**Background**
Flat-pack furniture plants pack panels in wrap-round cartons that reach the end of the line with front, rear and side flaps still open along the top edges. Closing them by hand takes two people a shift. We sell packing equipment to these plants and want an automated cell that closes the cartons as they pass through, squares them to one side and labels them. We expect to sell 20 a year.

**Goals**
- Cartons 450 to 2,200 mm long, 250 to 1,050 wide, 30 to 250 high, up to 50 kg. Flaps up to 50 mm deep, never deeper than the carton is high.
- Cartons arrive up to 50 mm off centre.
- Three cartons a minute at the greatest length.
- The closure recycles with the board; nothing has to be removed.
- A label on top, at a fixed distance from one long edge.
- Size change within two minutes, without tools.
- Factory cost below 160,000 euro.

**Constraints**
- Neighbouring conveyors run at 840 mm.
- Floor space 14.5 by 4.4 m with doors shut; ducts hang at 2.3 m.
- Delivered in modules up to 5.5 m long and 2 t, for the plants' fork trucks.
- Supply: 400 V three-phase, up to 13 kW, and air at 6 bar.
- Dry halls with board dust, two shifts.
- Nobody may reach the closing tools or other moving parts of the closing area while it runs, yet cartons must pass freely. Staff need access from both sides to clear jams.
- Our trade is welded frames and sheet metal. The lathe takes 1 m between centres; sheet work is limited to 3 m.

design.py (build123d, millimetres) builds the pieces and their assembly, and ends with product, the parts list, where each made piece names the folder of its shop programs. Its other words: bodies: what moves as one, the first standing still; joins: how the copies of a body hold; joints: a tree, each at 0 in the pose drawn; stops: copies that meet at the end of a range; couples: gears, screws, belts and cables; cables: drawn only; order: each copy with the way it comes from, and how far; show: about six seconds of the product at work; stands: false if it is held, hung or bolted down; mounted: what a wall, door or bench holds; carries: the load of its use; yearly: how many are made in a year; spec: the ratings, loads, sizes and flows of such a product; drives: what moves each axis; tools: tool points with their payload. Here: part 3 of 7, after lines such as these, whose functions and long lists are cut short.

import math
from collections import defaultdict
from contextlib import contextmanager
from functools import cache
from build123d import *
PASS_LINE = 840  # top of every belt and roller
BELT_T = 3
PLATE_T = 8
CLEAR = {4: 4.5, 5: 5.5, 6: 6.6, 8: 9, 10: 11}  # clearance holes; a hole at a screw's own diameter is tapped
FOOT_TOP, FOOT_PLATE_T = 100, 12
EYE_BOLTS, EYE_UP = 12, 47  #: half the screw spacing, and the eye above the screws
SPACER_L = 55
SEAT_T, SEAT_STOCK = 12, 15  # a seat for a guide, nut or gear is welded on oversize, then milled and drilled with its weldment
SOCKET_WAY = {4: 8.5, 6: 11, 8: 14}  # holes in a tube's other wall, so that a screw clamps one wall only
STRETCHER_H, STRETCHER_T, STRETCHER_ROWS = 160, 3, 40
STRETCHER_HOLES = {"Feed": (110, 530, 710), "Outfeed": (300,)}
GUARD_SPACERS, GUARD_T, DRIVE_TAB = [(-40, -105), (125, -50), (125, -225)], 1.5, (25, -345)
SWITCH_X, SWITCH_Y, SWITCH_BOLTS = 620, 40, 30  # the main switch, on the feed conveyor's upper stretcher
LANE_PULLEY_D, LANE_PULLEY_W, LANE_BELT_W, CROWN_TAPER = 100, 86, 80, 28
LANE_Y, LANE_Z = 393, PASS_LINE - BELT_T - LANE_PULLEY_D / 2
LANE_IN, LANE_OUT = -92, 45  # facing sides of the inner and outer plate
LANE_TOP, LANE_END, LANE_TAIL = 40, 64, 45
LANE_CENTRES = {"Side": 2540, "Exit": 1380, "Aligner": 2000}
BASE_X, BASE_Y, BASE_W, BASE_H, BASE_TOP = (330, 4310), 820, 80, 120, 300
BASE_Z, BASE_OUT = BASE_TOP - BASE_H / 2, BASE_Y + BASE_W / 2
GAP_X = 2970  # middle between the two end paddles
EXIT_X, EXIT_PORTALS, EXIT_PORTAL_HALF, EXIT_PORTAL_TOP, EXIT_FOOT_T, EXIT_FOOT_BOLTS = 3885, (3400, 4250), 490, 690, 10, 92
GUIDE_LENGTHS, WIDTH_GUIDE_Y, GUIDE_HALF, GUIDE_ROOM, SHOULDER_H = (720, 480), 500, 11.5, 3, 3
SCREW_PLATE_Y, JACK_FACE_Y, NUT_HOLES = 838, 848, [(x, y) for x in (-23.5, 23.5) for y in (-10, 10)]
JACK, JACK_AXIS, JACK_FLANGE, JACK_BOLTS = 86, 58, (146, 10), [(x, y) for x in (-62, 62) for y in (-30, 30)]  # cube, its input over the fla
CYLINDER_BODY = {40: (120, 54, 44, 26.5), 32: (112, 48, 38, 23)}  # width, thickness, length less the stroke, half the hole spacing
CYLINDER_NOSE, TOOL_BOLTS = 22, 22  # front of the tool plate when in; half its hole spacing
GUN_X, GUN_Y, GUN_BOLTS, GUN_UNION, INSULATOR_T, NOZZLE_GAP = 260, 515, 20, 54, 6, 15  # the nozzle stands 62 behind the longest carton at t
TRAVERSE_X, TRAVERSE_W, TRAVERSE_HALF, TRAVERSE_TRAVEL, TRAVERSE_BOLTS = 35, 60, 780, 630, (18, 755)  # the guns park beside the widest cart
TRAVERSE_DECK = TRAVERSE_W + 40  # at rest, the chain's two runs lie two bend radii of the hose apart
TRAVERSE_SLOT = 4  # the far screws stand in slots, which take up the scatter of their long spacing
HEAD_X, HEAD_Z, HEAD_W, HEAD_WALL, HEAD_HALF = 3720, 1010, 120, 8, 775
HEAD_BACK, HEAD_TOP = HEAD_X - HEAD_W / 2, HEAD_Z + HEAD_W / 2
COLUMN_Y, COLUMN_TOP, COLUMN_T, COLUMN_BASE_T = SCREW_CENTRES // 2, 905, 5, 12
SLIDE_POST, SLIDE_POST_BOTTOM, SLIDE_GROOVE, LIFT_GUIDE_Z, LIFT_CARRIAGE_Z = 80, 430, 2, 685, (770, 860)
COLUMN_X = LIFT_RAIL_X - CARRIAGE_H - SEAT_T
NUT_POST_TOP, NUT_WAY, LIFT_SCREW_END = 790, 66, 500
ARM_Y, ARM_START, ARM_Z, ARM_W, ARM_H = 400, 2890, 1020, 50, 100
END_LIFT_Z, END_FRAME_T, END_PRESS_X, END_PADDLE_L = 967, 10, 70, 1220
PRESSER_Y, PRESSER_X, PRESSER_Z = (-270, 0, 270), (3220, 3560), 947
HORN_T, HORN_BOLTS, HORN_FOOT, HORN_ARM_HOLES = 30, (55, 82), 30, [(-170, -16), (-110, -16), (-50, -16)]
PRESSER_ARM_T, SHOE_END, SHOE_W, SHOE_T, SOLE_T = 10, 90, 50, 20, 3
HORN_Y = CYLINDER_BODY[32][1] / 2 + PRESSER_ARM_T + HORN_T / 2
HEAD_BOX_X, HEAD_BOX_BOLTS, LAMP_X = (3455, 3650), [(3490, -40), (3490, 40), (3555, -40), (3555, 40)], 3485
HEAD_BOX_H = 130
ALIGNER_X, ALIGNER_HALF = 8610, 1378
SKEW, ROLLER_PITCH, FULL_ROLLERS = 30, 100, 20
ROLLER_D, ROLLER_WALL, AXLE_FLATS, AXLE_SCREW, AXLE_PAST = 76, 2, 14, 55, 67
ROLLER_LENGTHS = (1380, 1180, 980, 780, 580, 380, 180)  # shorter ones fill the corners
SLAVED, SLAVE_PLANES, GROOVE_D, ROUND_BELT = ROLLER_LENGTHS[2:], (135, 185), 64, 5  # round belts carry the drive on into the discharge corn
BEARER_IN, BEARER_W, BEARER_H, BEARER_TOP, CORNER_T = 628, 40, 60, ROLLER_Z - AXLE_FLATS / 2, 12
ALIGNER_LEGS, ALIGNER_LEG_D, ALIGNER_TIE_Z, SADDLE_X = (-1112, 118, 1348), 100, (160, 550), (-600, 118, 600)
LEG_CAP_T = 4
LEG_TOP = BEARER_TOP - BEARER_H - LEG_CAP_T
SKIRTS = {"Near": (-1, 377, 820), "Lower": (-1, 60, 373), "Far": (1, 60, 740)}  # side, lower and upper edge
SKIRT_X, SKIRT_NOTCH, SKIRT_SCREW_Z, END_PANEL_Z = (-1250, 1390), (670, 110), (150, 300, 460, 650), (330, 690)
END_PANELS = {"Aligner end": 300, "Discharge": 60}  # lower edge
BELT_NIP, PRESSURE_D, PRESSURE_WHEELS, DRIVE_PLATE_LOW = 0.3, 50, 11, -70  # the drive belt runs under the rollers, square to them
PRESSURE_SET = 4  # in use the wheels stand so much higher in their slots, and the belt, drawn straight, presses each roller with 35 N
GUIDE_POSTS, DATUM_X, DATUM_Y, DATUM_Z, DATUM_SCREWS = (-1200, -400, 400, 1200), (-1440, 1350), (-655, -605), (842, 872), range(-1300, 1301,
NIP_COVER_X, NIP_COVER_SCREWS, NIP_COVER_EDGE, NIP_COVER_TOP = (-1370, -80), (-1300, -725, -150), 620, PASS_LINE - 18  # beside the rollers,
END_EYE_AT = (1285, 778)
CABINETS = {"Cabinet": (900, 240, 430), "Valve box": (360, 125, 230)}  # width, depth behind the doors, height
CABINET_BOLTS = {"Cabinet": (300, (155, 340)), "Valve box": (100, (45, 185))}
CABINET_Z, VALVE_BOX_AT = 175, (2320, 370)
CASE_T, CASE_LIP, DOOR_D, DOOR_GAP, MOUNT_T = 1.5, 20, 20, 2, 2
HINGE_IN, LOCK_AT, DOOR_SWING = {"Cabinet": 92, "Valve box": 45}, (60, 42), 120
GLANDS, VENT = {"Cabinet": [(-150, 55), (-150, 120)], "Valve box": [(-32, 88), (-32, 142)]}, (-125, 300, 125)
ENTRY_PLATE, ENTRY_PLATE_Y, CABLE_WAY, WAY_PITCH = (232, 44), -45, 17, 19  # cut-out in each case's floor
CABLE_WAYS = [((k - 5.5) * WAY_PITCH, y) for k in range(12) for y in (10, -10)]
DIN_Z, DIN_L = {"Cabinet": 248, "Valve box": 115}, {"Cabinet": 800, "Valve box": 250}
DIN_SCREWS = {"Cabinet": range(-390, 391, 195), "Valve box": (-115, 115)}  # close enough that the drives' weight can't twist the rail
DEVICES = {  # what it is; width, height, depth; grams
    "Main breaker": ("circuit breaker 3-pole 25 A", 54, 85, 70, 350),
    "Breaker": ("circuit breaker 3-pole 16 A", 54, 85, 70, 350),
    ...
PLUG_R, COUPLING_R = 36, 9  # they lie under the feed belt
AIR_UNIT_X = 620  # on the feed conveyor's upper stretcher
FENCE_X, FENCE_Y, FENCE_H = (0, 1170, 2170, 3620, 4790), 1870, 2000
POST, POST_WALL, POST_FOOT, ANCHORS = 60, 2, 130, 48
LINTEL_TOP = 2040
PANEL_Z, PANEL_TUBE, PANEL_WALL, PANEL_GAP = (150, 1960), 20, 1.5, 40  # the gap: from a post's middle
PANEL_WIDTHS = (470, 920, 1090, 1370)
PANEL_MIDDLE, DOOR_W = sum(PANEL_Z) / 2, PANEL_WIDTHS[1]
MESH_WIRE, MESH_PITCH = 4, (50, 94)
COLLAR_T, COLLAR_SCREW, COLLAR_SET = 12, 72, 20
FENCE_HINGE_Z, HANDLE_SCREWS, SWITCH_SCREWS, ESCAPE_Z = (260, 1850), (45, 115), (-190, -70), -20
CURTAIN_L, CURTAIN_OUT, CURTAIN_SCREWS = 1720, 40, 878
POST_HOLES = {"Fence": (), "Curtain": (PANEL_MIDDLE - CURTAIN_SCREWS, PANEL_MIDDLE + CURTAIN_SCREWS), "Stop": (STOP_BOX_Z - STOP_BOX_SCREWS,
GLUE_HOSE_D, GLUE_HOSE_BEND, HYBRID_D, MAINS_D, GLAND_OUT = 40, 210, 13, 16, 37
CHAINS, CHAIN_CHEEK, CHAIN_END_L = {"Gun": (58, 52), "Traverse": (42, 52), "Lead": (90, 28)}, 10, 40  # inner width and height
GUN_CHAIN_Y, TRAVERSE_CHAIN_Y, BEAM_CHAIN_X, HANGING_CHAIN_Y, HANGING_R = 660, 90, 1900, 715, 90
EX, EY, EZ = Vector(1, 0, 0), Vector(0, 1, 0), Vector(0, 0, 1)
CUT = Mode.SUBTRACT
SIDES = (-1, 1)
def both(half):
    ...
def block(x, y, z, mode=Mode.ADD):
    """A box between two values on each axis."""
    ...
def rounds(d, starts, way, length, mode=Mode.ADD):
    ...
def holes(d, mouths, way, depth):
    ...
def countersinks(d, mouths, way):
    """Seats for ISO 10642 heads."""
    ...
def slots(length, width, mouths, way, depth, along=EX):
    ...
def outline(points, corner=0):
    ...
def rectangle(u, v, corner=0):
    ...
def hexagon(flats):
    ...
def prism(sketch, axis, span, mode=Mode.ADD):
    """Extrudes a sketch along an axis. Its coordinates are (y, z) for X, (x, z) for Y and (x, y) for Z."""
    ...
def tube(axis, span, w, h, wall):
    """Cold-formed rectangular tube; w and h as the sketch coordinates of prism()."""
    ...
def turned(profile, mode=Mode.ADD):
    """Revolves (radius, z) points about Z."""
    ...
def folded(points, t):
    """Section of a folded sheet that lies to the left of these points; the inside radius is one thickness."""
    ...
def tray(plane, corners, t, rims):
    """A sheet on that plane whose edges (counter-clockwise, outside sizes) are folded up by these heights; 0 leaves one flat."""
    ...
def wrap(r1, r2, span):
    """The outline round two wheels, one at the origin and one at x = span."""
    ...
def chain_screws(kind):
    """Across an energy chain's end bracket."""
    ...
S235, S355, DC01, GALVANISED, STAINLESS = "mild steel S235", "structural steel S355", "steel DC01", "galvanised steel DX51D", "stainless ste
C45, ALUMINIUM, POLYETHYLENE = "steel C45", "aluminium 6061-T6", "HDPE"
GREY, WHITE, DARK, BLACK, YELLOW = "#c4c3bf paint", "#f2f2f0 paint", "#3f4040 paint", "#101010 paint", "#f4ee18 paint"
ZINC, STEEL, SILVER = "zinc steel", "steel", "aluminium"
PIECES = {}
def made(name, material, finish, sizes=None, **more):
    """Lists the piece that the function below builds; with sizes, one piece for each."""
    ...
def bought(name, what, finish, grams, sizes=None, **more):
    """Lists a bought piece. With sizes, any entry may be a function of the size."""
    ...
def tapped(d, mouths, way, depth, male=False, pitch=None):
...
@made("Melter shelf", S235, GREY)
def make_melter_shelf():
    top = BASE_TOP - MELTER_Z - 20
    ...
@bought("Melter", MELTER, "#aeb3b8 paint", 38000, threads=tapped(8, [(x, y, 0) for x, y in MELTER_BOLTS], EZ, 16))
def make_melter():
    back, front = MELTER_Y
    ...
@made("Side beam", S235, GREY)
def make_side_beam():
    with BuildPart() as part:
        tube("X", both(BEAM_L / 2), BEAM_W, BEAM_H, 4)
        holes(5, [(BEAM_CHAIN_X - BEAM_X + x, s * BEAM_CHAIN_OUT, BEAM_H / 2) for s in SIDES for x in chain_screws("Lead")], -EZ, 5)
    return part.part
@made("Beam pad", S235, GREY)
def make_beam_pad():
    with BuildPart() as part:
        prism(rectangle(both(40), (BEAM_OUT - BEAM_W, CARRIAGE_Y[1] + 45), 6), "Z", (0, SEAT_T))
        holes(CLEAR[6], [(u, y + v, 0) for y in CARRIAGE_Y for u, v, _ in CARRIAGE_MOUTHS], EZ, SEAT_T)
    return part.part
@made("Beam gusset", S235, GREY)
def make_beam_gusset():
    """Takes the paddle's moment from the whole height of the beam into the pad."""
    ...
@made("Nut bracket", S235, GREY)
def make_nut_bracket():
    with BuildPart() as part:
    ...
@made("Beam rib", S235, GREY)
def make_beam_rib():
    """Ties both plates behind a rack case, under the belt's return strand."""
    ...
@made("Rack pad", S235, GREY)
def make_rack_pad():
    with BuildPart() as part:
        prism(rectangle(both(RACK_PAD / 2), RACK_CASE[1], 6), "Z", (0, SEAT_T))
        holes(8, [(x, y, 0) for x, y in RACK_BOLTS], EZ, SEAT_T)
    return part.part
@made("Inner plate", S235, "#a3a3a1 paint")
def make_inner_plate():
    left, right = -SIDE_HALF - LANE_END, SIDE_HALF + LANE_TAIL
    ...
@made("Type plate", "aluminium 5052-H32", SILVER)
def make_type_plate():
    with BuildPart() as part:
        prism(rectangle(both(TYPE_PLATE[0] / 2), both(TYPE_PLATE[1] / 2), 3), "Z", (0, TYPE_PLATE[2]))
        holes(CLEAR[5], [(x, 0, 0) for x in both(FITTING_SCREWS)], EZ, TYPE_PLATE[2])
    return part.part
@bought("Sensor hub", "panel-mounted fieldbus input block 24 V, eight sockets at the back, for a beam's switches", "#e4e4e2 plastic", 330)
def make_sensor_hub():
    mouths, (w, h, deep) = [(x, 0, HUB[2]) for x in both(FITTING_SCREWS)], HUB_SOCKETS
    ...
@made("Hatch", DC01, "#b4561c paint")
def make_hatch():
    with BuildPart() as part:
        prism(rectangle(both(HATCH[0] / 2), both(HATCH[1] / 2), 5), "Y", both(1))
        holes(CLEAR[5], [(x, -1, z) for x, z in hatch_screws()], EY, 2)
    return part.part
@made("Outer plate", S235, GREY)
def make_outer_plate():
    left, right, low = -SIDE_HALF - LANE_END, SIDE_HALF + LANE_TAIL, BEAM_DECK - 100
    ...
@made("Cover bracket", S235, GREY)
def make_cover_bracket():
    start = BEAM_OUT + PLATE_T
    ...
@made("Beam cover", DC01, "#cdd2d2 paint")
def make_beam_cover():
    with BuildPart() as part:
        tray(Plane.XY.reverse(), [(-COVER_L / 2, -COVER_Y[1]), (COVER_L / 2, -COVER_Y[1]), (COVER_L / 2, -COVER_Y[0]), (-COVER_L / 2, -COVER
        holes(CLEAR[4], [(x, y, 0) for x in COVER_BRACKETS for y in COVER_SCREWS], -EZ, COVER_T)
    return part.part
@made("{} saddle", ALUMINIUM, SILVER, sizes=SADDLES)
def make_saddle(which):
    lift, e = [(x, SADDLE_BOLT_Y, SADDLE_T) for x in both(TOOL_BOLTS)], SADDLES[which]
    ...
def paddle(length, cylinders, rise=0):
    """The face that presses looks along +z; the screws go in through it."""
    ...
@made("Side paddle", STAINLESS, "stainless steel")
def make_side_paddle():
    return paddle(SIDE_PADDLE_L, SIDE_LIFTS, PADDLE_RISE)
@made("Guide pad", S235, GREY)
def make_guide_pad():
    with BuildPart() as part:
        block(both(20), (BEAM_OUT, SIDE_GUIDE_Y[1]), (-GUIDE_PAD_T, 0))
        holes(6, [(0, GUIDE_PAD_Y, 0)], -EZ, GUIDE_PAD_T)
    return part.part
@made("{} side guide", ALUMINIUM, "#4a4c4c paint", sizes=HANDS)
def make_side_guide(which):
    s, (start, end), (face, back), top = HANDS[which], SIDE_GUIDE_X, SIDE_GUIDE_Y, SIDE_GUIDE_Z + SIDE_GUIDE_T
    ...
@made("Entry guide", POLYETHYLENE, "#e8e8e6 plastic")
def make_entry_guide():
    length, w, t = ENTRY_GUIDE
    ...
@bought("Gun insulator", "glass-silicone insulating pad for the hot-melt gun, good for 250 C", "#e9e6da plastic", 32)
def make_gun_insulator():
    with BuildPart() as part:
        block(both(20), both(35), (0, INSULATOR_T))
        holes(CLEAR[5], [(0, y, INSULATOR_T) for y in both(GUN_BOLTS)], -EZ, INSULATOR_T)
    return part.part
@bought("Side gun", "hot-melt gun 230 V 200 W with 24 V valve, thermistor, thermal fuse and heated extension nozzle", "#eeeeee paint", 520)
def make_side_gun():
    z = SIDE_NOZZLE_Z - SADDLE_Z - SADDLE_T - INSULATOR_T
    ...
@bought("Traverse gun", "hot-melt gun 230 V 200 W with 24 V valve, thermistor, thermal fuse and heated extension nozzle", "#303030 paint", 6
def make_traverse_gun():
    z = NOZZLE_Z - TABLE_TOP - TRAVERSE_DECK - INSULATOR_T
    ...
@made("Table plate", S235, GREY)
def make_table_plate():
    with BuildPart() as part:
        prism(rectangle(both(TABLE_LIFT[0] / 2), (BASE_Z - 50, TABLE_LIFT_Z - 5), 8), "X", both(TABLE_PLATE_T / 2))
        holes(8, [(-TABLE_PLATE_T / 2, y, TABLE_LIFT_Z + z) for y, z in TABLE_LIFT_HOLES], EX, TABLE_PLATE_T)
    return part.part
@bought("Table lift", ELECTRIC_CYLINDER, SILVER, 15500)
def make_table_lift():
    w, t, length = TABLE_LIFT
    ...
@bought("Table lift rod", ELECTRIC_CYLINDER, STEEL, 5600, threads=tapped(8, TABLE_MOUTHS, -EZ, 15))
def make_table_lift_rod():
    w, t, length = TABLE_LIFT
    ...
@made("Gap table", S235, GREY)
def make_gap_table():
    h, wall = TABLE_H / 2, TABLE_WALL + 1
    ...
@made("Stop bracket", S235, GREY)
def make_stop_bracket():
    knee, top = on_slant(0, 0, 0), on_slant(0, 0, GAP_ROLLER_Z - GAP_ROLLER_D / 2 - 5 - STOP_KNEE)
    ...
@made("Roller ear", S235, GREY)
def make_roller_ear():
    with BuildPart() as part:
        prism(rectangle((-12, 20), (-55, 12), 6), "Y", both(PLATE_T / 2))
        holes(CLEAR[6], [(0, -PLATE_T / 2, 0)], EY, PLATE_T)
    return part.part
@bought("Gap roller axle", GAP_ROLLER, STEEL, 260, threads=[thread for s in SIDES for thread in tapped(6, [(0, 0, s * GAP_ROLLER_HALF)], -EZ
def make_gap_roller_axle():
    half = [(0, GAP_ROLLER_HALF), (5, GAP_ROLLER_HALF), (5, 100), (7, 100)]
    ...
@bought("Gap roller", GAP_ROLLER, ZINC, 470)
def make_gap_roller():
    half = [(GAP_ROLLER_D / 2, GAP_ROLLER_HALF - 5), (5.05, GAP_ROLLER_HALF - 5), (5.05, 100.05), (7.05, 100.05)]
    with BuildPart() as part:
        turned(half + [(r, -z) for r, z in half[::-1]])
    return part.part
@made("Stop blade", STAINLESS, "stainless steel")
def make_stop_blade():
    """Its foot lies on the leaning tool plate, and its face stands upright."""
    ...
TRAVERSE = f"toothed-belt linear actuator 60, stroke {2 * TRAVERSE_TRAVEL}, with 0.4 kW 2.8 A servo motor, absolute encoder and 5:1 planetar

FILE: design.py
@bought("Traverse", TRAVERSE, SILVER, 10500)
def make_traverse():
    w, run = TRAVERSE_W / 2, TRAVERSE_TRAVEL + 60
    near, far = ([(x, y, TRAVERSE_W) for x in both(TRAVERSE_BOLTS[0])] for y in both(TRAVERSE_BOLTS[1]))
    with BuildPart() as part:
        prism(rectangle(both(w), (0, TRAVERSE_W), 3), "Y", both(TRAVERSE_HALF))
        block(both(20.05), both(run), (24.95, 50.05), CUT)
        block(both(10.05), both(run), (50, TRAVERSE_W), CUT)
        rounds(56, [(0, -TRAVERSE_HALF, w)], -EY, 80)  # gear
        prism(rectangle(both(w), (0, TRAVERSE_W), 8), "Y", (-TRAVERSE_HALF - 210, -TRAVERSE_HALF - 80))  # servo
        for d, depth in ((CLEAR[6], TRAVERSE_W), (11, 12)):
            holes(d, near, -EZ, depth)
            slots(d + TRAVERSE_SLOT, d, far, -EZ, depth, along=EY)
    return part.part


TRAVERSE_MOUTHS = [(0, y, TRAVERSE_DECK) for y in both(GUN_BOLTS)] + [(x, TRAVERSE_CHAIN_Y, TRAVERSE_DECK) for x in chain_screws("Traverse")]


@bought("Traverse carriage", TRAVERSE, SILVER, 1380, threads=tapped(5, TRAVERSE_MOUTHS, -EZ, 12))
def make_traverse_carriage():
    with BuildPart() as part:
        block(both(20), both(60), (25, 50))
        block(both(10), both(60), (50, TRAVERSE_W + 2))
        block(both(28), (-60, TRAVERSE_CHAIN_Y + CHAIN_END_L / 2), (TRAVERSE_W + 2, TRAVERSE_DECK))
        holes(5, TRAVERSE_MOUTHS, -EZ, 12)
    return part.part


EXIT_DECK = EXIT_PORTAL_TOP + EXIT_FOOT_T - LANE_Z


@made("Exit plate", S235, "#e2e2e4 paint")
def make_exit_plate():
    half = LANE_CENTRES["Exit"] / 2
    with BuildPart() as part:
        prism(rectangle((-half - LANE_TAIL, half + LANE_END), (EXIT_DECK, LANE_TOP), 6), "Y", both(PLATE_T / 2))
        lane_plate_cuts(half, -half)
        holes(45, [(x, -PLATE_T / 2, -25) for x in (-280, -120, 120, 280, 520)], EY, PLATE_T)
    return part.part

PIECES["Middle plate"] = {**PIECES["Exit plate"], "finish": "#2f3329 paint"}


@made("Exit foot", S235, GREY)
def make_exit_foot():
    with BuildPart() as part:
        prism(rectangle(both(28), both(EXIT_FOOT_BOLTS + 16), 6), "Z", (0, EXIT_FOOT_T))
        holes(CLEAR[6], [(0, y, 0) for y in both(EXIT_FOOT_BOLTS)], EZ, EXIT_FOOT_T)
    return part.part


# ---------------------------------------------------------------- head
@made("Column base", S235, GREY)
def make_column_base():
    with BuildPart() as part:
        prism(rectangle((COLUMN_X - 70 - HEAD_X, 52), (-70, BASE_Y + 20 - COLUMN_Y), 8), "Z", (0, COLUMN_BASE_T))
    return part.part


@made("Lift column", S235, "#b9c3c8 paint")
def make_lift_column():
    with BuildPart() as part:
        prism(folded([(-55, -55), (0, -55), (0, 55), (-55, 55)], COLUMN_T), "Z", (BASE_TOP + COLUMN_BASE_T, COLUMN_TOP))
        holes(CLEAR[6], [(0, v, z + u) for z in LIFT_CARRIAGE_Z for u, v, _ in CARRIAGE_MOUTHS], -EX, COLUMN_T)
    return part.part


@made("Carriage pad", S235, "#b9c3c8 paint")
def make_carriage_pad():
    with BuildPart() as part:
        prism(rectangle((LIFT_CARRIAGE_Z[0] - 40, LIFT_CARRIAGE_Z[1] + 40), both(35), 6), "Z", (0, SEAT_T))
        holes(CLEAR[6], [(z + u, v, 0) for z in LIFT_CARRIAGE_Z for u, v, _ in CARRIAGE_MOUTHS], EZ, SEAT_T)
    return part.part


@made("Nut post", S235, GREY)
def make_nut_post():
    with BuildPart() as part:
        tube("Z", (BASE_TOP + COLUMN_BASE_T, NUT_POST_TOP), 80, 80, 4)
    return part.part


@made("Nut seat", S235, GREY)
def make_nut_seat():
    with BuildPart() as part:
        prism(rectangle(both(46), both(46), 8), "Z", (0, SEAT_T))
        holes(28, [(0, 0, 0)], EZ, SEAT_T)
        holes(6, [(x, y, 0) for x, y in NUT_HOLES], EZ, SEAT_T)
    return part.part


@made("Head beam", S235, "#e6eaea paint")
def make_head_beam():
    h, wall = HEAD_W / 2, HEAD_WALL + 1
    with BuildPart() as part:
        tube("Y", both(HEAD_HALF), HEAD_W, HEAD_W, HEAD_WALL)
        holes(NUT_WAY, [(0, y, h) for y in both(COLUMN_Y)], -EZ, HEAD_W)
        holes(8, [(x - h, y + HORN_Y, h) for x in HORN_BOLTS for y in PRESSER_Y], -EZ, wall)
        holes(5, [(h, HANGING_CHAIN_Y + y, 0) for y in chain_screws("Lead")], -EX, wall)
    return part.part


@made("Jack seat", S235, "#e6eaea paint")
def make_jack_seat():
    with BuildPart() as part:
        prism(rectangle(both(JACK_FLANGE[0] / 2 + 2), both(JACK / 2), 6), "Z", (0, SEAT_T))
        holes(NUT_WAY, [(0, 0, 0)], EZ, SEAT_T)
        holes(8, [(x, y, 0) for x, y in JACK_BOLTS], EZ, SEAT_T)
    return part.part


@made("Slide post", S235, "#e6eaea paint")
def make_slide_post():
    floor = SLIDE_GROOVE - SLIDE_POST / 2
    with BuildPart() as part:
        tube("Z", (SLIDE_POST_BOTTOM, HEAD_TOP), SLIDE_POST, SLIDE_POST, 8)
        block((-SLIDE_POST / 2, floor), (-GUIDE_HALF, GUIDE_HALF + GUIDE_ROOM), (SLIDE_POST_BOTTOM, HEAD_TOP), CUT)  # the rail lies against one wall of the groove
        holes(6, [(floor, 0, LIFT_GUIDE_Z + z) for z in guide_screws(GUIDE_LENGTHS[1])], EX, 7)
    return part.part


@made("Head arm", S235, "#d5dbdb paint")
def make_head_arm():
    with BuildPart() as part:
        tube("X", (ARM_START - GAP_X, HEAD_BACK - GAP_X), ARM_W, ARM_H, 6)
        holes(6, [(x, -ARM_W / 2, END_LIFT_Z - ARM_Z - z) for x, z in cylinder_holes("40x50")], EY, ARM_W)
    return part.part


@made("Head shelf", S235, "#e6eaea paint")
def make_head_shelf():
    with BuildPart() as part:
        prism(rectangle((HEAD_BOX_X[0] - 5 - HEAD_X, -HEAD_W / 2 - 2), both(65), 6), "Z", (0, PLATE_T))
        holes(CLEAR[6], [(x - HEAD_X, y, 0) for x, y in HEAD_BOX_BOLTS], EZ, PLATE_T)
    return part.part


HEAD_BOX_MOUTHS = [(x - HEAD_X, y, 0) for x, y in HEAD_BOX_BOLTS]


@bought("Head valve terminal", "enclosed valve terminal, six 5/2 valves on a separate 24 V supply, five with regulators, with fieldbus node and 16 inputs", "#d3d8dc plastic", 2600,
        threads=tapped(6, HEAD_BOX_MOUTHS, EZ, 12) + tapped(10, [(LAMP_X - HEAD_X, 0, HEAD_BOX_H)], -EZ, 14))
def make_head_valve_terminal():
    x0, x1 = (x - HEAD_X for x in HEAD_BOX_X)
    with BuildPart() as part:
        prism(rectangle((x0, x1), both(60), 8), "Z", (0, HEAD_BOX_H))
        block((x0 + 70, x1 - 12), (-66, -60), (30, HEAD_BOX_H - 20))  # valve bank
        holes(6, HEAD_BOX_MOUTHS, EZ, 12)
        holes(10, [(LAMP_X - HEAD_X, 0, HEAD_BOX_H)], -EZ, 14)
    return part.part


@bought("Signal lamp", "signal lamp 24 V 2 W, M10 stud", "white plastic", 190, threads=tapped(10, [(0, 0, 0)], -EZ, 12, True))
def make_signal_lamp():
    with BuildPart() as part:
        turned([(0, -12), (5, -12), (5, 0), (32, 0), (32, 60), (25, 66), (25, 135), (18, 145), (0, 145)])
    return part.part


@made("Presser horn", ALUMINIUM, "#cfd5d6 paint")
def make_presser_horn():
    """Hooks over the head beam's upper edge, which is the origin."""
    with BuildPart() as part:
        with BuildSketch() as face:
            add(outline([(-210, -100), (0, -100), (0, 0), (98, 0), (98, HORN_FOOT), (30, HORN_FOOT), (30, 165), (-210, 225)]))
            for corner, radius in (((-210, 225), 110), ((30, 165), 15), ((0, 0), 9), ((30, HORN_FOOT), 9), ((-210, -100), 10)):
                fillet(face.vertices().sort_by_distance(corner)[0], radius)
        prism(face.sketch, "Y", both(HORN_T / 2))
        holes(8, [(x, -HORN_T / 2, z) for x, z in HORN_ARM_HOLES], EY, HORN_T)
        holes(CLEAR[8], [(x, 0, HORN_FOOT) for x in HORN_BOLTS], -EZ, HORN_FOOT)
    return part.part


@made("Presser arm", ALUMINIUM, SILVER)
def make_presser_arm():
    (tip, heel), low = (x - HEAD_BACK for x in PRESSER_X), PRESSER_Z - HEAD_TOP + 5
    with BuildPart() as part:
        prism(outline([(tip - 58, low), (-20, low), (-20, 0), (-200, 0), (-260, -35), (tip - 58, -35)], 6), "Y", both(PRESSER_ARM_T / 2))
        holes(CLEAR[8], [(x, -PRESSER_ARM_T / 2, z) for x, z in HORN_ARM_HOLES], EY, PRESSER_ARM_T)
        holes(6, [(u + x, -PRESSER_ARM_T / 2, PRESSER_Z - HEAD_TOP - z) for u in (tip, heel) for x, z in cylinder_holes("32x50")], EY, PRESSER_ARM_T)
    return part.part


SHOE_SPAN = PRESSER_X[1] - PRESSER_X[0]


@made("Presser shoe", ALUMINIUM, SILVER)
def make_presser_shoe():
    """The sole looks along +z; its nose is raked for the carton."""
    mouths, heel = [(u + x, 0, SHOE_T) for u in (0, SHOE_SPAN) for x in both(TOOL_BOLTS)], SHOE_SPAN + SHOE_END
    with BuildPart() as part:
        prism(outline([(-SHOE_END, 0), (heel, 0), (heel, SHOE_T), (SHOE_T - SHOE_END, SHOE_T)]), "Y", both(SHOE_W / 2))
        holes(CLEAR[8], mouths, -EZ, SHOE_T)
        countersinks(8, mouths, -EZ)
    return part.part


@bought("Presser sole", f"self-adhesive grip strip {SHOE_W} x {SOLE_T}, nitrile rubber", "#c8cacc plastic", 95, material="rubber NBR")
def make_presser_sole():
    with BuildPart() as part:
        block((SHOE_T - SHOE_END, SHOE_SPAN + SHOE_END), both(SHOE_W / 2), (0, SOLE_T))
    return part.part


END_LIFT_Y = ARM_Y - CYLINDER_BODY[40][1] / 2


@made("End paddle frame", ALUMINIUM, SILVER)
def make_end_paddle_frame():
    half = [(36, -ARM_Y), (36, -95), (64, -60), (64, 60), (36, 95), (36, ARM_Y)]
    with BuildPart() as part:
        prism(outline(half + [(-x, -y) for x, y in half], 6), "Z", (-END_FRAME_T, 0))
        holes(CLEAR[8], [(x, y, 0) for x in both(TOOL_BOLTS) for y in both(END_LIFT_Y)], -EZ, END_FRAME_T)
        holes(6, [(e * (END_PRESS_X + z), y, 0) for e in SIDES for y, z in cylinder_holes("40x25")], -EZ, END_FRAME_T)
    return part.part


@made("End paddle", STAINLESS, "stainless steel")
def make_end_paddle():
    return paddle(END_PADDLE_L, (0,))


# ---------------------------------------------------------------- aligner
ALONG = Vector(math.sin(math.radians(SKEW)), math.cos(math.radians(SKEW)))  # the rollers' axes
PRESSURE_X = [(2 * k + 1 - PRESSURE_WHEELS) * ROLLER_PITCH * ALONG.Y for k in range(PRESSURE_WHEELS)]  # in every other gap


def rollers():
    """(middle, length) of each roller."""
    last = (FULL_ROLLERS - 1) / 2 * ROLLER_PITCH
    full = [(Vector(k * ROLLER_PITCH - last, 0), ROLLER_LENGTHS[0]) for k in range(FULL_ROLLERS)]
    short = [(Vector(last + k * ROLLER_PITCH, 0) - ALONG * (ROLLER_LENGTHS[0] - length) / 2, length) for k, length in enumerate(ROLLER_LENGTHS) if k]
    return [(-p, length) for p, length in short[::-1]] + full + short


def axle_screws():
    return [p + ALONG * u for p, length in rollers() for u in both(length / 2 + AXLE_SCREW)]


@made("Roller {}", S235, "#333335 paint", sizes=ROLLER_LENGTHS)
def make_roller(length):
    with BuildPart() as part:
        rounds(ROLLER_D, [(0, 0, -length / 2)], EZ, length)
        holes(ROLLER_D - 2 * ROLLER_WALL, [(0, 0, -length / 2)], EZ, length)
    return part.part


def groove_places(length):
    """Along a roller of the discharge corner, from its middle."""
    middle = next(p for p, size in rollers()[::-1] if size == length)
    return [u - middle.dot(ALONG) for u in SLAVE_PLANES]


@bought("Grooved roller {}", lambda length: f"conveyor roller tube {ROLLER_D} x {ROLLER_WALL} x {length} with two grooves for round belts", "#333335 paint",
        lambda length: round(3.65 * length), sizes=SLAVED, material=S235)
def make_grooved_roller(length):
    def skin(r, low, flat):
        return [(r, -length / 2), *(p for z in groove_places(length) for p in ((r, z - flat - 4), (low, z - flat), (low, z + flat), (r, z + flat + 4))), (r, length / 2)]

    with BuildPart() as part:
        turned(skin(ROLLER_D / 2, GROOVE_D / 2, 3) + skin(ROLLER_D / 2 - ROLLER_WALL, GROOVE_D / 2 - ROLLER_WALL, 4)[::-1])
    return part.part


@bought("Round belt", f"polyurethane round belt {ROUND_BELT}, butt-welded in place, stretched by a tenth", "#3b3d3d plastic", 9, material="rubber")
def make_round_belt():
    r, span = (GROOVE_D + ROUND_BELT) / 2, ROLLER_PITCH * ALONG.Y
    with BuildPart() as part:
        with BuildSketch(Plane.XZ):
            with Locations((-r, 0)):
                Circle(ROUND_BELT / 2)
        sweep(path=wrap(r, r, span).wire())
    return part.part


@made("Roller axle {}", S235, STEEL, sizes=ROLLER_LENGTHS)
def make_roller_axle(length):
    with BuildPart() as part:
        prism(hexagon(AXLE_FLATS), "Z", both(length / 2 + AXLE_PAST))
        holes(CLEAR[4], [(0, AXLE_FLATS / 2, z) for z in both(length / 2 + AXLE_SCREW)], -EY, AXLE_FLATS)
    return part.part


CARTRIDGE = f"sealed conveyor roller bearing for tube {ROLLER_D} x {ROLLER_WALL}, with crush ribs on its cup and in its hexagon bore {AXLE_FLATS}"


@bought("Roller bearing cup", CARTRIDGE, "#2c2c2c plastic", 110)
def make_roller_bearing_cup():
    r = ROLLER_D / 2 - ROLLER_WALL + 0.02
    with BuildPart() as part:
        turned([(12.05, -24), (r - 1, -24), (r, -22), (r, 0), (r + 1.5, 0), (r + 1.5, 2), (12.05, 2), (12.05, -4.95), (17.05, -4.95), (17.05, -16.05), (12.05, -16.05)])
    return part.part


@bought("Roller bearing race", CARTRIDGE, STEEL, 45)
def make_roller_bearing_race():
    with BuildPart() as part:
        turned([(0, -20), (12, -20), (12, -16), (17, -16), (17, -5), (12, -5), (12, 5), (0, 5)])
        prism(hexagon(AXLE_FLATS), "Z", (-20, 5), CUT)
    return part.part


@made("Roller bearer", S235, WHITE)
def make_roller_bearer():
    """The far one; turned about Z it is the near one."""
    y = BEARER_IN + BEARER_W / 2
    with BuildPart() as part:
        tube("X", both(ALIGNER_HALF), BEARER_W, BEARER_H, 4)
        holes(4, [(p.X, p.Y - y, BEARER_H / 2) for p in axle_screws() if p.Y > BEARER_IN], -EZ, 5)
        holes(6, [(x, BEARER_W / 2, 0) for x in NIP_COVER_SCREWS], -EY, 5)
        holes(5, [(END_EYE_AT[0] + x, BEARER_W / 2, END_EYE_AT[1] - BEARER_TOP + BEARER_H / 2) for x in both(EYE_BOLTS)], -EY, 5)
    return part.part

@made("Corner plate", S235, DARK)
def make_corner_plate():
    """Carries the short rollers' axles, and fills the corner beside them."""
    side = Vector(ALONG.Y, -ALONG.X) * (ROLLER_PITCH * ALONG.Y / 2)
    ends = [p + ALONG * (length / 2 + 10) for p, length in rollers()[1 - len(ROLLER_LENGTHS):]]
    steps = [p + side * s for p in ends for s in SIDES]
    first, last = (p + ALONG * ((y - p.Y) / ALONG.Y) for p, y in ((steps[0], BEARER_IN), (steps[-1], -BEARER_IN)))
    with BuildPart() as part:
        prism(outline([(ALIGNER_HALF, BEARER_IN), first, *steps, last, (ALIGNER_HALF, -BEARER_IN)]), "Z", (-CORNER_T, 0))
        holes(4, [p for p in axle_screws() if abs(p.Y) < BEARER_IN and p.X > 0], -EZ, CORNER_T)
    return part.part


@made("Aligner end tube", S235, GREY)
def make_aligner_end_tube():
    with BuildPart() as part:
        tube("Y", both(BEARER_IN), 30, 50, 2)
    return part.part


@made("Aligner tie", S235, GREY)
def make_aligner_tie():
    with BuildPart() as part:
        tube("Y", both(BEARER_IN), 60, 60, 2)
    return part.part


@made("Aligner stretcher", S235, GREY)
def make_aligner_stretcher():
    with BuildPart() as part:
        tube("X", both((ALIGNER_LEGS[1] - ALIGNER_LEGS[0] - 60) / 2), 60, 60, 2)
    return part.part


@made("Aligner leg", S235, GREY)
def make_aligner_leg():
    with BuildPart() as part:
        tube("Z", (FOOT_TOP + FOOT_PLATE_T, LEG_TOP), 60, ALIGNER_LEG_D, 5)
        holes(5, [(0, -ALIGNER_LEG_D / 2, z) for z in SKIRT_SCREW_Z], EY, ALIGNER_LEG_D)
        holes(5, [(-30, 0, z) for z in END_PANEL_Z], EX, 60)
    return part.part


@made("Aligner leg cap", S235, GREY)
def make_aligner_leg_cap():
    with BuildPart() as part:
        prism(rectangle(both(30), both(ALIGNER_LEG_D / 2), 10), "Z", (0, LEG_CAP_T))
    return part.part


@made("Aligner foot plate", S235, GREY, threads=tapped(16, [(0, 0, 0)], EZ, FOOT_PLATE_T))
def make_aligner_foot_plate():
    with BuildPart() as part:
        prism(rectangle(both(30), both(ALIGNER_LEG_D / 2), 6), "Z", (0, FOOT_PLATE_T))
        holes(16, [(0, 0, 0)], EZ, FOOT_PLATE_T)
    return part.part


def skirt_screws(which):
    _, low, top = SKIRTS[which]
    return [(x, z) for x in ALIGNER_LEGS for z in SKIRT_SCREW_Z if low < z < top]


@made("{} skirt", DC01, "#bdbab5 paint", sizes=SKIRTS)
def make_skirt(which):
    s, low, top = SKIRTS[which]
    section = [(2 * s, low), (2 * s, top)] + [(-36 * s, top)] * (top > LEG_TOP)  # over the legs it is folded in
    with BuildPart() as part:
        prism(folded(section[::s], 2), "X", SKIRT_X)
        block((SKIRT_NOTCH[0], SKIRT_X[1]), both(3), (0, SKIRT_NOTCH[1]), CUT)
        holes(CLEAR[5], [(x, 0, z) for x, z in skirt_screws(which)], EY * s, 2)
    return part.part


@made("{} panel", DC01, "#a9adb2 paint", sizes=END_PANELS)
def make_end_panel(which):
    y = BEARER_IN + ALIGNER_LEG_D / 2
    with BuildPart() as part:
        prism(rectangle(both(y + 45), (END_PANELS[which], END_PANEL_Z[1] + 40), 4), "X", (-1.5, 0))
        holes(CLEAR[5], [(0, v, z) for v in both(y) for z in END_PANEL_Z], -EX, 1.5)
    return part.part


ALIGNER_LANE_Z = PASS_LINE - ROLLER_D + BELT_NIP - BELT_T - LANE_PULLEY_D / 2
ALIGNER_LANE_HALF = LANE_CENTRES["Aligner"] / 2


@made("Belt saddle", S235, GREY)
def make_belt_saddle():
    with BuildPart() as part:
        block(both(PLATE_T / 2), (LANE_IN - 45, LANE_OUT + 40), (ALIGNER_TIE_Z[1] + 30, ALIGNER_LANE_Z + DRIVE_PLATE_LOW))
    return part.part


PRESSURE_Z = (LANE_PULLEY_D - PRESSURE_D) / 2


@made("Aligner belt plate", S235, GREY)
def make_aligner_belt_plate():
    with BuildPart() as part:
        prism(rectangle((-ALIGNER_LANE_HALF - LANE_TAIL, ALIGNER_LANE_HALF + LANE_END), (DRIVE_PLATE_LOW, LANE_TOP), 6), "Y", both(PLATE_T / 2))
        lane_plate_cuts(ALIGNER_LANE_HALF, -ALIGNER_LANE_HALF)
        slots(CLEAR[8] + PRESSURE_SET, CLEAR[8], [(x, -PLATE_T / 2, PRESSURE_Z + PRESSURE_SET / 2) for x in PRESSURE_X], EY, PLATE_T, along=EZ)
    return part.part


PRESSURE = f"pressure roller {PRESSURE_D} x 84 on two ball bearings, with axle tapped M8"


@bought("Pressure axle", PRESSURE, STEEL, 170, threads=tapped(8, [(0, 0, LANE_OUT)], -EZ, 16) + tapped(8, [(0, 0, LANE_IN)], EZ, 16))
def make_pressure_axle():
    with BuildPart() as part:
        turned([(0, LANE_IN), (7.5, LANE_IN), (7.5, -30), (11, -30), (11, 30), (7.5, 30), (7.5, LANE_OUT), (0, LANE_OUT)])
        holes(8, [(0, 0, LANE_OUT)], -EZ, 16)
        holes(8, [(0, 0, LANE_IN)], EZ, 16)
    return part.part


@bought("Pressure wheel", PRESSURE, "#d8d8d0 plastic", 240)
def make_pressure_wheel():
    r = PRESSURE_D / 2
    with BuildPart() as part:
        turned([(7.55, -45), (r + 2, -45), (r + 2, -42), (r, -42), (r, 42), (7.55, 42), (7.55, 30.05), (11.05, 30.05), (11.05, -30.05), (7.55, -30.05)])
    return part.part


GUIDE_POST_Y = -BEARER_IN - BEARER_W - 10


@made("Datum post", S235, GREY)
def make_datum_post():
    with BuildPart() as part:
        block(both(20), both(10), (BEARER_TOP - 50, DATUM_Z[0]))
        holes(8, [(0, 0, DATUM_Z[0])], -EZ, 18)
        holes(6.8, [(0, 0, DATUM_Z[0])], -EZ, 24)
    return part.part


@made("Datum carrier", ALUMINIUM, "#2a2c28 paint")
def make_datum_carrier():
    with BuildPart() as part:
        block((-ALIGNER_HALF, DATUM_X[1]), both(35), both((DATUM_Z[1] - DATUM_Z[0]) / 2))
        holes(CLEAR[8], [(x, GUIDE_POST_Y - DATUM_Y[0] + 35, 15) for x in GUIDE_POSTS], -EZ, 30)
        holes(6, [(x, 35, 0) for x in DATUM_SCREWS], -EY, 14)
        holes(5, [(x, 35, 0) for x in DATUM_SCREWS], -EY, 19)
    return part.part


@made("Datum guide", POLYETHYLENE, "#2f7a3c plastic")
def make_datum_guide():
    w, mouths = DATUM_Y[1] - DATUM_Y[0], [(x, DATUM_Y[1] - DATUM_Y[0], 0) for x in DATUM_SCREWS]
    with BuildPart() as part:
        prism(outline([(DATUM_X[0], 0), (DATUM_X[1], 0), (DATUM_X[1], w), (DATUM_X[0] + w, w)]), "Z", both(15))
        holes(CLEAR[6], mouths, -EY, w)
        countersinks(6, mouths, -EY)
    return part.part


@made("Nip cover", DC01, DARK)
def make_nip_cover():
    top, edge = NIP_COVER_TOP - BEARER_TOP + BEARER_H / 2, NIP_COVER_EDGE - BEARER_IN - BEARER_W - SPACER_L
    with BuildPart() as part:
        prism(folded([(2, -20), (2, top), (edge, top)], 2), "X", NIP_COVER_X)
        holes(CLEAR[6], [(x, 0, 0) for x in NIP_COVER_SCREWS], EY, 2)
    return part.part


# ---------------------------------------------------------------- cabinets
def cabinet_bolts(kind):
    half, rows = CABINET_BOLTS[kind]
    return [(x, z) for x in both(half) for z in rows]


@made("Cabinet hanger", S235, GREY)
def make_cabinet_hanger():
    rows = {CABINET_Z + z for z in CABINET_BOLTS["Cabinet"][1]} | {VALVE_BOX_AT[1] + z for z in CABINET_BOLTS["Valve box"][1]}
    with BuildPart() as part:
        prism(rectangle(both(30), (BASE_Z - 40, max(rows) + 25), 6), "Y", both(PLATE_T / 2))
        holes(CLEAR[8], [(0, -PLATE_T / 2, z) for z in rows], EY, PLATE_T)
    return part.part


@made("{} shell", DC01, "#dcdedb paint", sizes=CABINETS)
def make_cabinet_shell(kind):
    w, d, h = CABINETS[kind]
    with BuildPart() as part:
        prism(folded([(-d, CASE_LIP), (-d, 0), (0, 0), (0, h), (-d, h), (-d, h - CASE_LIP)], CASE_T), "X", both(w / 2 - CASE_T))
        holes(CLEAR[8], [(x, 0, z) for x, z in cabinet_bolts(kind)], -EY, CASE_T)
        block(both(ENTRY_PLATE[0] / 2), [ENTRY_PLATE_Y + y for y in both(ENTRY_PLATE[1] / 2)], (0, CASE_T), CUT)
    return part.part


@made("{} end", DC01, "#dcdedb paint", sizes=CABINETS)
def make_cabinet_end(kind):
    _, d, h = CABINETS[kind]
    with BuildPart() as part:
        prism(rectangle((-d, 0), (0, h), 2 * CASE_T), "X", both(CASE_T / 2))
        holes(32.5, [(-CASE_T / 2, y, z) for y, z in GLANDS[kind]], EX, CASE_T)
        if kind == "Cabinet":
            y, z, size = VENT
            block(both(CASE_T / 2), (y - size / 2, y + size / 2), (z - size / 2, z + size / 2), CUT)
    return part.part


DOORS = {"Plain": ("Cabinet", 0), "Locking": ("Cabinet", 2), "Valve box": ("Valve box", 1)}  # case, locks


def door_width(kind):
    return CABINETS[kind][0] / (2 if kind == "Cabinet" else 1) - DOOR_GAP - 0.5


def door_locks(which):
    """(x, z) from the middle of the door's hinged edge."""
    kind, count = DOORS[which]
    return [(LOCK_AT[0] - door_width(kind), z) for z in both(CABINETS[kind][2] / 2 - LOCK_AT[1])[2 - count:]]


@made("{} door", DC01, "#bebcb8 paint", sizes=DOORS)
def make_cabinet_door(which):
    kind = DOORS[which][0]
    w, h = door_width(kind), CABINETS[kind][2] / 2
    with BuildPart() as part:
        tray(Plane.XZ.reverse(), [(-w, -h), (0, -h), (0, h), (-w, h)], CASE_T, [DOOR_D] * 4)
        for x, z in door_locks(which):
            holes(29, [(x, 0, z)], EY, CASE_T)
    return part.part


@made("Door strip", S235, "#bebcb8 paint")
def make_door_strip():
    """On the plain door's free edge, behind the locking door."""
    with BuildPart() as part:
        block(both(15), (0, 3), both(CABINETS["Cabinet"][2] / 2 - CASE_LIP - 5))
    return part.part


@bought("Mains plug", "mains plug IEC 60309, 400 V 32 A, three phases, neutral and earth", "#c8282c plastic", 310)
def make_mains_plug():
    with BuildPart() as part:
        turned([(0, 0), (14, 0), (17, 35), (33, 50), (PLUG_R, 110), (PLUG_R, 125), (31, 125), (31, 170), (28, 170), (28, 130), (0, 130)])
        rounds(6, [Vector(15, 0, 130).rotate(Axis.Z, angle) for angle in range(0, 360, 72)], EZ, 36)
    return part.part


@bought("Air coupling", "quick-release air plug, 7.2 bore, for hose 10", "brass", 50)
def make_air_coupling():
    with BuildPart() as part:
        turned([(3.6, 0), (COUPLING_R, 0), (COUPLING_R, 24), (6, 24), (6, 32), (4.8, 33), (4.8, 36), (6, 37), (6, 39), (5, 40), (5, 45), (3.6, 45)])
    return part.part


HINGES = {  # knuckle's radius, height, the fixed leaf after its stop, the moving leaf
    "Cabinet": (8, 44, [(13, -6), (13, 10), (5, 22), (5, 54), (0, 54)], [(-26, 0), (-26, 9), (-1, 9)]),
    "Fence": (10, 70, [(22, -4), (50, 4), (50, 12), (3, 12)], [(-23, 0), (-23, 32), (-7, 32), (-7, 12)]),
}


def hinge_name(which):
    return f"weld-on steel hinge {HINGES[which][1]} with {DOOR_SWING} degree stop"


@bought("{} hinge pin", hinge_name, BLACK, lambda which: HINGES[which][1] ** 2 // 18, sizes=HINGES, material=S235)
def make_hinge_pin(which):
    r, h, leaf, _ = HINGES[which]
    with BuildPart() as part:
        prism(outline([(0, 0), Vector(-1.8 * r, 0).rotate(Axis.Z, DOOR_SWING), *leaf]), "Z", both(h / 2))
        rounds(2 * r, [(0, 0, -h / 2)], EZ, h)
        holes(2 * r + 0.4, [(0, 0, -h / 4 - 0.05)], EZ, h / 2 + 0.1)
        rounds(r - 0.1, [(0, 0, -h / 2)], EZ, h)
    return part.part


@bought("{} hinge leaf", hinge_name, BLACK, lambda which: HINGES[which][1] ** 2 // 36, sizes=HINGES, material=S235)
def make_hinge_leaf(which):
    r, h, _, leaf = HINGES[which]
    with BuildPart() as part:
        prism(outline([(0, 0), *leaf]), "Z", both(h / 4))
        rounds(2 * r, [(0, 0, -h / 4)], EZ, h / 2)
        holes(r, [(0, 0, -h / 4)], EZ, h / 2)
    return part.part


LOCK = "weld-on quarter-turn cam lock with key-locking wing insert"


@bought("Lock case", LOCK, ZINC, 45, material=S235)
def make_lock_case():
    with BuildPart() as part:
        turned([(14.05, 0), (19, 0), (19, 14), (8.05, 14), (8.05, 8.05), (14.05, 8.05)])
    return part.part


@bought("Lock cam", LOCK, "chrome", 80)
def make_lock_cam():
    """Z runs inward from the door's inside; the cam lies along +x."""
    z = DOOR_D + 0.3
    with BuildPart() as part:
        turned([(0, -6), (14, -6), (14, 8), (8, 8), (8, z), (0, z)])
        block(both(3), both(13), (-18, -6))
        prism(wrap(10, 7, 27), "Z", (z, z + 3))
    return part.part


@made("{} mounting plate", GALVANISED, ZINC, sizes=CABINETS)
def make_mounting_plate(kind):
    w, _, h = CABINETS[kind]
    with BuildPart() as part:
        prism(rectangle(both(w / 2 - 40), (CASE_LIP + 8, h - CASE_LIP - 8), 4), "Y", (-MOUNT_T, 0))
        holes(CLEAR[8], [(x, 0, z) for x, z in cabinet_bolts(kind)], -EY, MOUNT_T)
        holes(TAPPING_PILOT, [(x, 0, DIN_Z[kind]) for x in DIN_SCREWS[kind]], -EY, MOUNT_T)
    return part.part


@bought("{} rail", lambda kind: f"top-hat rail TS 35x7.5, {DIN_L[kind]} long", ZINC, lambda kind: round(0.36 * DIN_L[kind]), sizes=CABINETS)
def make_top_hat_rail(kind):  # EN 60715
    half = [(0, 13.5), (-6.5, 13.5), (-6.5, 17.5), (-7.5, 17.5), (-7.5, 12.5), (-1, 12.5)]
    with BuildPart() as part:
        prism(outline(half + [(y, -z) for y, z in half[::-1]]), "X", both(DIN_L[kind] / 2))
        holes(CLEAR[5], [(x, 0, 0) for x in DIN_SCREWS[kind]], -EY, 1)
    return part.part


@bought("{}", lambda which: DEVICES[which][0] + ", with rail clip", "#8f9498 plastic", lambda which: DEVICES[which][4], sizes=DEVICES)
def make_device(which):
    _, w, h, d, _ = DEVICES[which]
    with BuildPart() as part:
        prism(outline([(-7.5, -h / 2), (-7.5, h / 2), (-0.7 * d, h / 2), (-0.7 * d, 0.3 * h), (-d, 0.3 * h), (-d, -0.3 * h), (-0.7 * d, -0.3 * h), (-0.7 * d, -h / 2)]), "X", both(w / 2))
        for s in SIDES:  # the clip's two hooks
            prism(outline([(-7.5, s * 17.5), (-6.5, s * 17.5), (-6.5, s * 17), (-3, s * 18.5), (-7.5, s * 18.5)]), "X", both(w / 2 - 2))
    return part.part


@bought("Gland", "cable gland M32 x 1.5 for one cable, with reducing seal and blanking plug", "#2438c8 plastic", 45, threads=tapped(32, [(0, 0, 0)], -EZ, 12, True, 1.5))
def make_gland():
    with BuildPart() as part:
        prism(hexagon(41), "Z", (0, 7))
        turned([(0, -12), (16, -12), (16, 12), (19, 12), (19, 30), (14, 37), (0, 37)])
        holes(24, [(0, 0, -12)], EZ, 49)
    return part.part


@bought("Gland nut", "gland lock nut M32 x 1.5", "#2438c8 plastic", 6, threads=tapped(32, [(0, 0, 0)], EZ, 7, pitch=1.5))
def make_gland_nut():
    with BuildPart() as part:
        prism(hexagon(41), "Z", (0, 7))
        holes(32, [(0, 0, 0)], EZ, 7)
    return part.part


@bought("Entry plate", f"snap-in cable entry plate, {len(CABLE_WAYS)} sealing and gripping membrane glands for cables and hoses to {MAINS_D}", "#8f9498 plastic", 140)
def make_entry_plate():
    w, d = (size / 2 for size in ENTRY_PLATE)
    with BuildPart() as part:
        prism(rectangle(both(w + 8), both(d + 6), 6), "Z", (-6, 0))
        block(both(w - 0.2), both(d - 1), (0, 9))
        for s in SIDES:  # catches
            prism(outline([(s * (d - 1), 0), (s * d, 0), (s * d, CASE_T), (s * (d + 0.6), CASE_T), (s * (d - 1), 9)]), "X", both(w - 16))
        holes(CABLE_WAY, [(x, y, -6) for x, y in CABLE_WAYS], EZ, 15)
    return part.part


SWITCH_MOUTHS = [(x, 0, 0) for x in both(SWITCH_BOLTS)]
SWITCH_GLANDS = [(x, 60, 50) for x in both(24)]


@bought("Main switch", "enclosed main switch, three poles and neutral, 400 V 40 A, with padlockable rotary handle", "#f2f2f0 plastic", 620, threads=tapped(5, SWITCH_MOUTHS, EZ, 10))
def make_main_switch():
    with BuildPart() as part:
        prism(rectangle(both(50), (0, 95), 6), "Y", (-55, 40))
        rounds(60, [(0, -55, 50)], -EY, 10)
        block(both(7), (-90, -65), (22, 78))  # handle
        holes(8, [(-7, -78, z) for z in (38, 62)], EX, 14)  # for padlocks
        rounds(30, SWITCH_GLANDS, -EY, 20)
        holes(5, SWITCH_MOUTHS, EZ, 10)
    return part.part


VENTS = {"Filter fan": ("snap-in filter fan 24 V 5 W, cut-out 125", 55, 600), "Outlet filter": ("snap-in outlet filter, cut-out 125", 20, 150)}


@bought("{}", lambda which: VENTS[which][0], "white plastic", lambda which: VENTS[which][2], sizes=VENTS)
def make_vent(which):
    half, deep = VENT[2] / 2, VENTS[which][1]
    with BuildPart() as part:
        prism(rectangle(both(half + 12), both(half + 12), 6), "Z", (0, 5))
        block(both(half - 3), both(half - 3), (-deep, 0))
        for s in SIDES:  # catches
            prism(outline([(s * (half - 1), 0), (s * half, 0), (s * half, -CASE_T), (s * (half + 0.5), -CASE_T), (s * (half - 1), -9)]), "Y", both(20))
        for y in range(-48, 49, 16):  # louvres
            block(both(half - 10), (y - 4, y + 4), (-deep, 5), CUT)
    return part.part


AIR_UNIT = "air service unit G1/2: lockable shut-off valve, filter, regulator with gauge and monitored two-channel dump valve 24 V"
AIR_UNIT_BOLTS = [(x - AIR_UNIT_X, STRETCHER_ROWS) for x in STRETCHER_HOLES["Feed"][1:]]


@bought("Air unit", AIR_UNIT, "#ececec paint", 2100)
def make_air_unit():
    with BuildPart() as part:
        prism(rectangle(both(115), (-45, 55), 6), "Y", (-3, 0))
        block((-105, 125), (-68, -3), (-45, 20))
        rounds(48, [(10, -36, -45)], -EZ, 105)  # bowl
        rounds(44, [(10, -36, 20)], EZ, 55)  # regulator knob
        rounds(42, [(10, -68, -12)], -EY, 18)  # gauge
        rounds(26, [(85, -36, -45)], -EZ, 50)  # silencer
        holes(CLEAR[8], [(x, 0, z) for x, z in AIR_UNIT_BOLTS], -EY, 3)
    return part.part


@bought("Air knob", AIR_UNIT, "#d23038 plastic", 60)
def make_air_knob():
    with BuildPart() as part:
        rounds(60, [(0, 0, 0)], EZ, 12)
        block(both(8), both(28), (12, 34))
    return part.part


# ---------------------------------------------------------------- fence
@made("{} post", S235, YELLOW, sizes=POST_HOLES)
def make_fence_post(which):
    with BuildPart() as part:
        tube("Z", (PLATE_T, FENCE_H - 5), POST, POST, POST_WALL)
        if POST_HOLES[which]:
            holes(TAPPING_PILOT, [(POST / 2, 0, z) for z in POST_HOLES[which]], -EX, 3)
    return part.part


def door_post():
    """Mitred for a lintel on its +x side."""
    tube("Z", (PLATE_T, LINTEL_TOP), POST, POST, POST_WALL)
    split(bisect_by=Plane((0, 0, LINTEL_TOP - POST / 2), z_dir=(-1, 0, -1)))


@made("Hinge post", S235, YELLOW)
def make_hinge_post():
    with BuildPart() as part:
        door_post()
    return part.part


@made("Latch post", S235, YELLOW)
def make_latch_post():
    with BuildPart() as part:
        door_post()
        holes(TAPPING_PILOT, [(0, -POST / 2, PANEL_MIDDLE + z) for z in SWITCH_SCREWS], EY, 3)
        holes(TAPPING_PILOT, [(0, POST / 2, z) for z in POST_HOLES["Stop"]], -EY, 3)
        holes(CLEAR[8], [(0, -POST / 2, PANEL_MIDDLE + ESCAPE_Z)], EY, POST)
    return part.part


@made("Lintel", S235, YELLOW)
def make_lintel():
    half = (FENCE_X[2] - FENCE_X[1]) / 2
    with BuildPart() as part:
        tube("X", both(half + POST / 2), POST, POST, POST_WALL)
        for s in SIDES:
            split(bisect_by=Plane((s * half, 0, 0), z_dir=(-s, 0, 1)))
    return part.part


@made("Post foot", S235, WHITE)
def make_post_foot():
    with BuildPart() as part:
        prism(rectangle(both(POST_FOOT / 2), both(POST_FOOT / 2), 12), "Z", (0, PLATE_T))
        holes(12, [(x, y, 0) for x in both(ANCHORS) for y in both(ANCHORS)], EZ, PLATE_T)  # M10 floor anchors
        holes(20, [(0, 0, 0)], EZ, PLATE_T)  # drain
    return part.part


def collar(ears, opening):
    ring = POST / 2 + COLLAR_T
    prism(rectangle(both(ring), both(ring), 8), "Z", (0, COLLAR_T))
    for angle in ears:
        prism(Rot(0, 0, angle) * rectangle((ring - 8, COLLAR_SCREW + 12), both(11), 6), "Z", (0, COLLAR_T))
        holes(6, [Vector(COLLAR_SCREW, 0).rotate(Axis.Z, angle)], EZ, COLLAR_T)
    prism(rectangle((-opening, POST / 2 + 0.3), both(POST / 2 + 0.3), 3), "Z", (0, COLLAR_T), CUT)
    holes(6, [(COLLAR_SET, ring, COLLAR_T / 2)], -EY, COLLAR_T + 1)


@made("Post collar", S235, BLACK)
def make_post_collar():
    with BuildPart() as part:
        collar((0, 90, 180, 270), POST / 2 + 0.3)
    return part.part


@made("Post fork", S235, BLACK)
def make_post_fork():
    with BuildPart() as part:
        collar((0,), POST)
        block((-POST, -15), both(POST), (0, COLLAR_T), CUT)
    return part.part


@made("Panel upright", S235, BLACK)
def make_panel_upright():
    with BuildPart() as part:
        tube("Z", PANEL_Z, PANEL_TUBE, PANEL_TUBE, PANEL_WALL)
    return part.part


@made("Panel rail {}", S235, BLACK, sizes=PANEL_WIDTHS)
def make_panel_rail(width):
    """Its -z side lies on the collars."""
    screws = both(width / 2 + PANEL_GAP - COLLAR_SCREW)
    with BuildPart() as part:
        tube("X", both(width / 2 - PANEL_TUBE), PANEL_TUBE, PANEL_TUBE, PANEL_WALL)
        holes(CLEAR[6], [(x, 0, -PANEL_TUBE / 2) for x in screws], EZ, PANEL_WALL + 1)
        holes(SOCKET_WAY[6], [(x, 0, PANEL_TUBE / 2) for x in screws], -EZ, PANEL_WALL + 1)
    return part.part


@made("Handle rail", S235, BLACK)
def make_handle_rail():
    with BuildPart() as part:
        tube("X", both(DOOR_W / 2 - PANEL_TUBE), PANEL_TUBE, PANEL_TUBE, 2)
        holes(TAPPING_PILOT, [(x - DOOR_W / 2, -PANEL_TUBE / 2, 0) for x in HANDLE_SCREWS], EY, 3)
    return part.part


@made("Panel sheet {}", DC01, BLACK, sizes=PANEL_WIDTHS)
def make_panel_sheet(width):
    """Takes the mesh's place where an arm could reach moving parts through it."""
    with BuildPart() as part:
        prism(rectangle(both((width - PANEL_TUBE) / 2), both((PANEL_Z[1] - PANEL_Z[0] - PANEL_TUBE) / 2)), "Y", (0, GUARD_T))
    return part.part


@bought("Mesh {}", lambda width: f"welded wire mesh {MESH_PITCH[0]} x {MESH_PITCH[1]} x {MESH_WIRE}, sheet {width - PANEL_TUBE} wide", BLACK, lambda width: round(5.4 * width), sizes=PANEL_WIDTHS[1:], material=S235)
def make_mesh(width):  # square wires in one plane
    size = (width - PANEL_TUBE, PANEL_Z[1] - PANEL_Z[0] - PANEL_TUBE)
    counts = [round(length / pitch) for length, pitch in zip(size, MESH_PITCH)]
    pitches = [(length - MESH_WIRE) / count for length, count in zip(size, counts)]
    opening = Wire.make_rect(*(pitch - MESH_WIRE for pitch in pitches))
    with BuildPart() as part:
        prism(Face(Wire.make_rect(*size), [opening.moved(at) for at in GridLocations(*pitches, *counts).local_locations]), "Y", (0, MESH_WIRE))
    return part.part


@bought("Door handle", "guard door handle with coded locking actuator and lock-out tongue for padlocks", YELLOW, 520)
def make_door_handle():
    """Origin: on the outside of the door's free edge."""
    with BuildPart() as part:
        prism(rectangle((5, 150), both(24), 6), "Y", (-5, 0))
        block((5, 30), (-62, -5), both(20))
        block((-55, 5), (-62, -56), both(20))  # actuator
        holes(8, [(-42, -62, z) for z in both(10)], EY, 6)  # a padlock here keeps the door from shutting
        rounds(22, [(80, -5, 0)], -EY, 40)
        prism(rectangle((68, 190), (-58, -42), 6), "Z", both(10))  # lever
        holes(5.3, [(x, 0, 0) for x in HANDLE_SCREWS], -EY, 5)
        holes(14, [(HANDLE_SCREWS[1], -40, 0)], -EY, 20)
    return part.part


@bought("Door switch", "two-channel guard switch 24 V with magnetic locking and escape release", "white plastic", 420, threads=tapped(8, [(0, 0, ESCAPE_Z)], -EY, 14))
def make_door_switch():
    with BuildPart() as part:
        prism(rectangle(both(20), (-215, 30), 4), "Y", (-36, 0))
        holes(5.3, [(0, 0, z) for z in SWITCH_SCREWS], -EY, 36)
        holes(11, [(0, -5, z) for z in SWITCH_SCREWS], -EY, 31)
        holes(8, [(0, 0, ESCAPE_Z)], -EY, 14)
    return part.part


@bought("Escape button", "escape release knob with M8 plunger tube, for the guard switch", "#c8282c plastic", 60, threads=tapped(8, [(0, 0, -POST)], -EZ, 12, True))
def make_escape_button():
    with BuildPart() as part:
        turned([(0, -POST - 12), (4, -POST - 12), (4, 0), (10, 0), (10, 14), (20, 14), (20, 22), (14, 26), (0, 26)])
    return part.part


CURTAINS = {"sender": -1, "receiver": 1}
CURTAIN = "safety light curtain {} 24 V, type 4, resolution 14, with fixed blanking of the conveyor and gating of the lowest beams for a carton"


@bought("Curtain {}", CURTAIN.format, YELLOW, 2600, sizes=CURTAINS)
def make_curtain(which):
    """Stands off a post's face, x = 0, and looks across the line."""
    half, look = CURTAIN_L / 2, -CURTAINS[which]
    with BuildPart() as part:
        prism(rectangle((CURTAIN_OUT - 18, CURTAIN_OUT + 18), both(16), 5), "Z", both(half))
        block((CURTAIN_OUT - 7, CURTAIN_OUT + 7), (look * 15, look * 16), both(half - 10), CUT)  # window
        for s in SIDES:
            block((0, CURTAIN_OUT - 18), both(11), (s * (half - 25), s * half))
            block((0, 4), both(11), (s * half, s * (CURTAIN_SCREWS + 10)))
        holes(5.3, [(0, 0, z) for z in both(CURTAIN_SCREWS)], EX, 4)
    return part.part


STOP_STATION = "emergency stop button 40 in a box, two contacts"
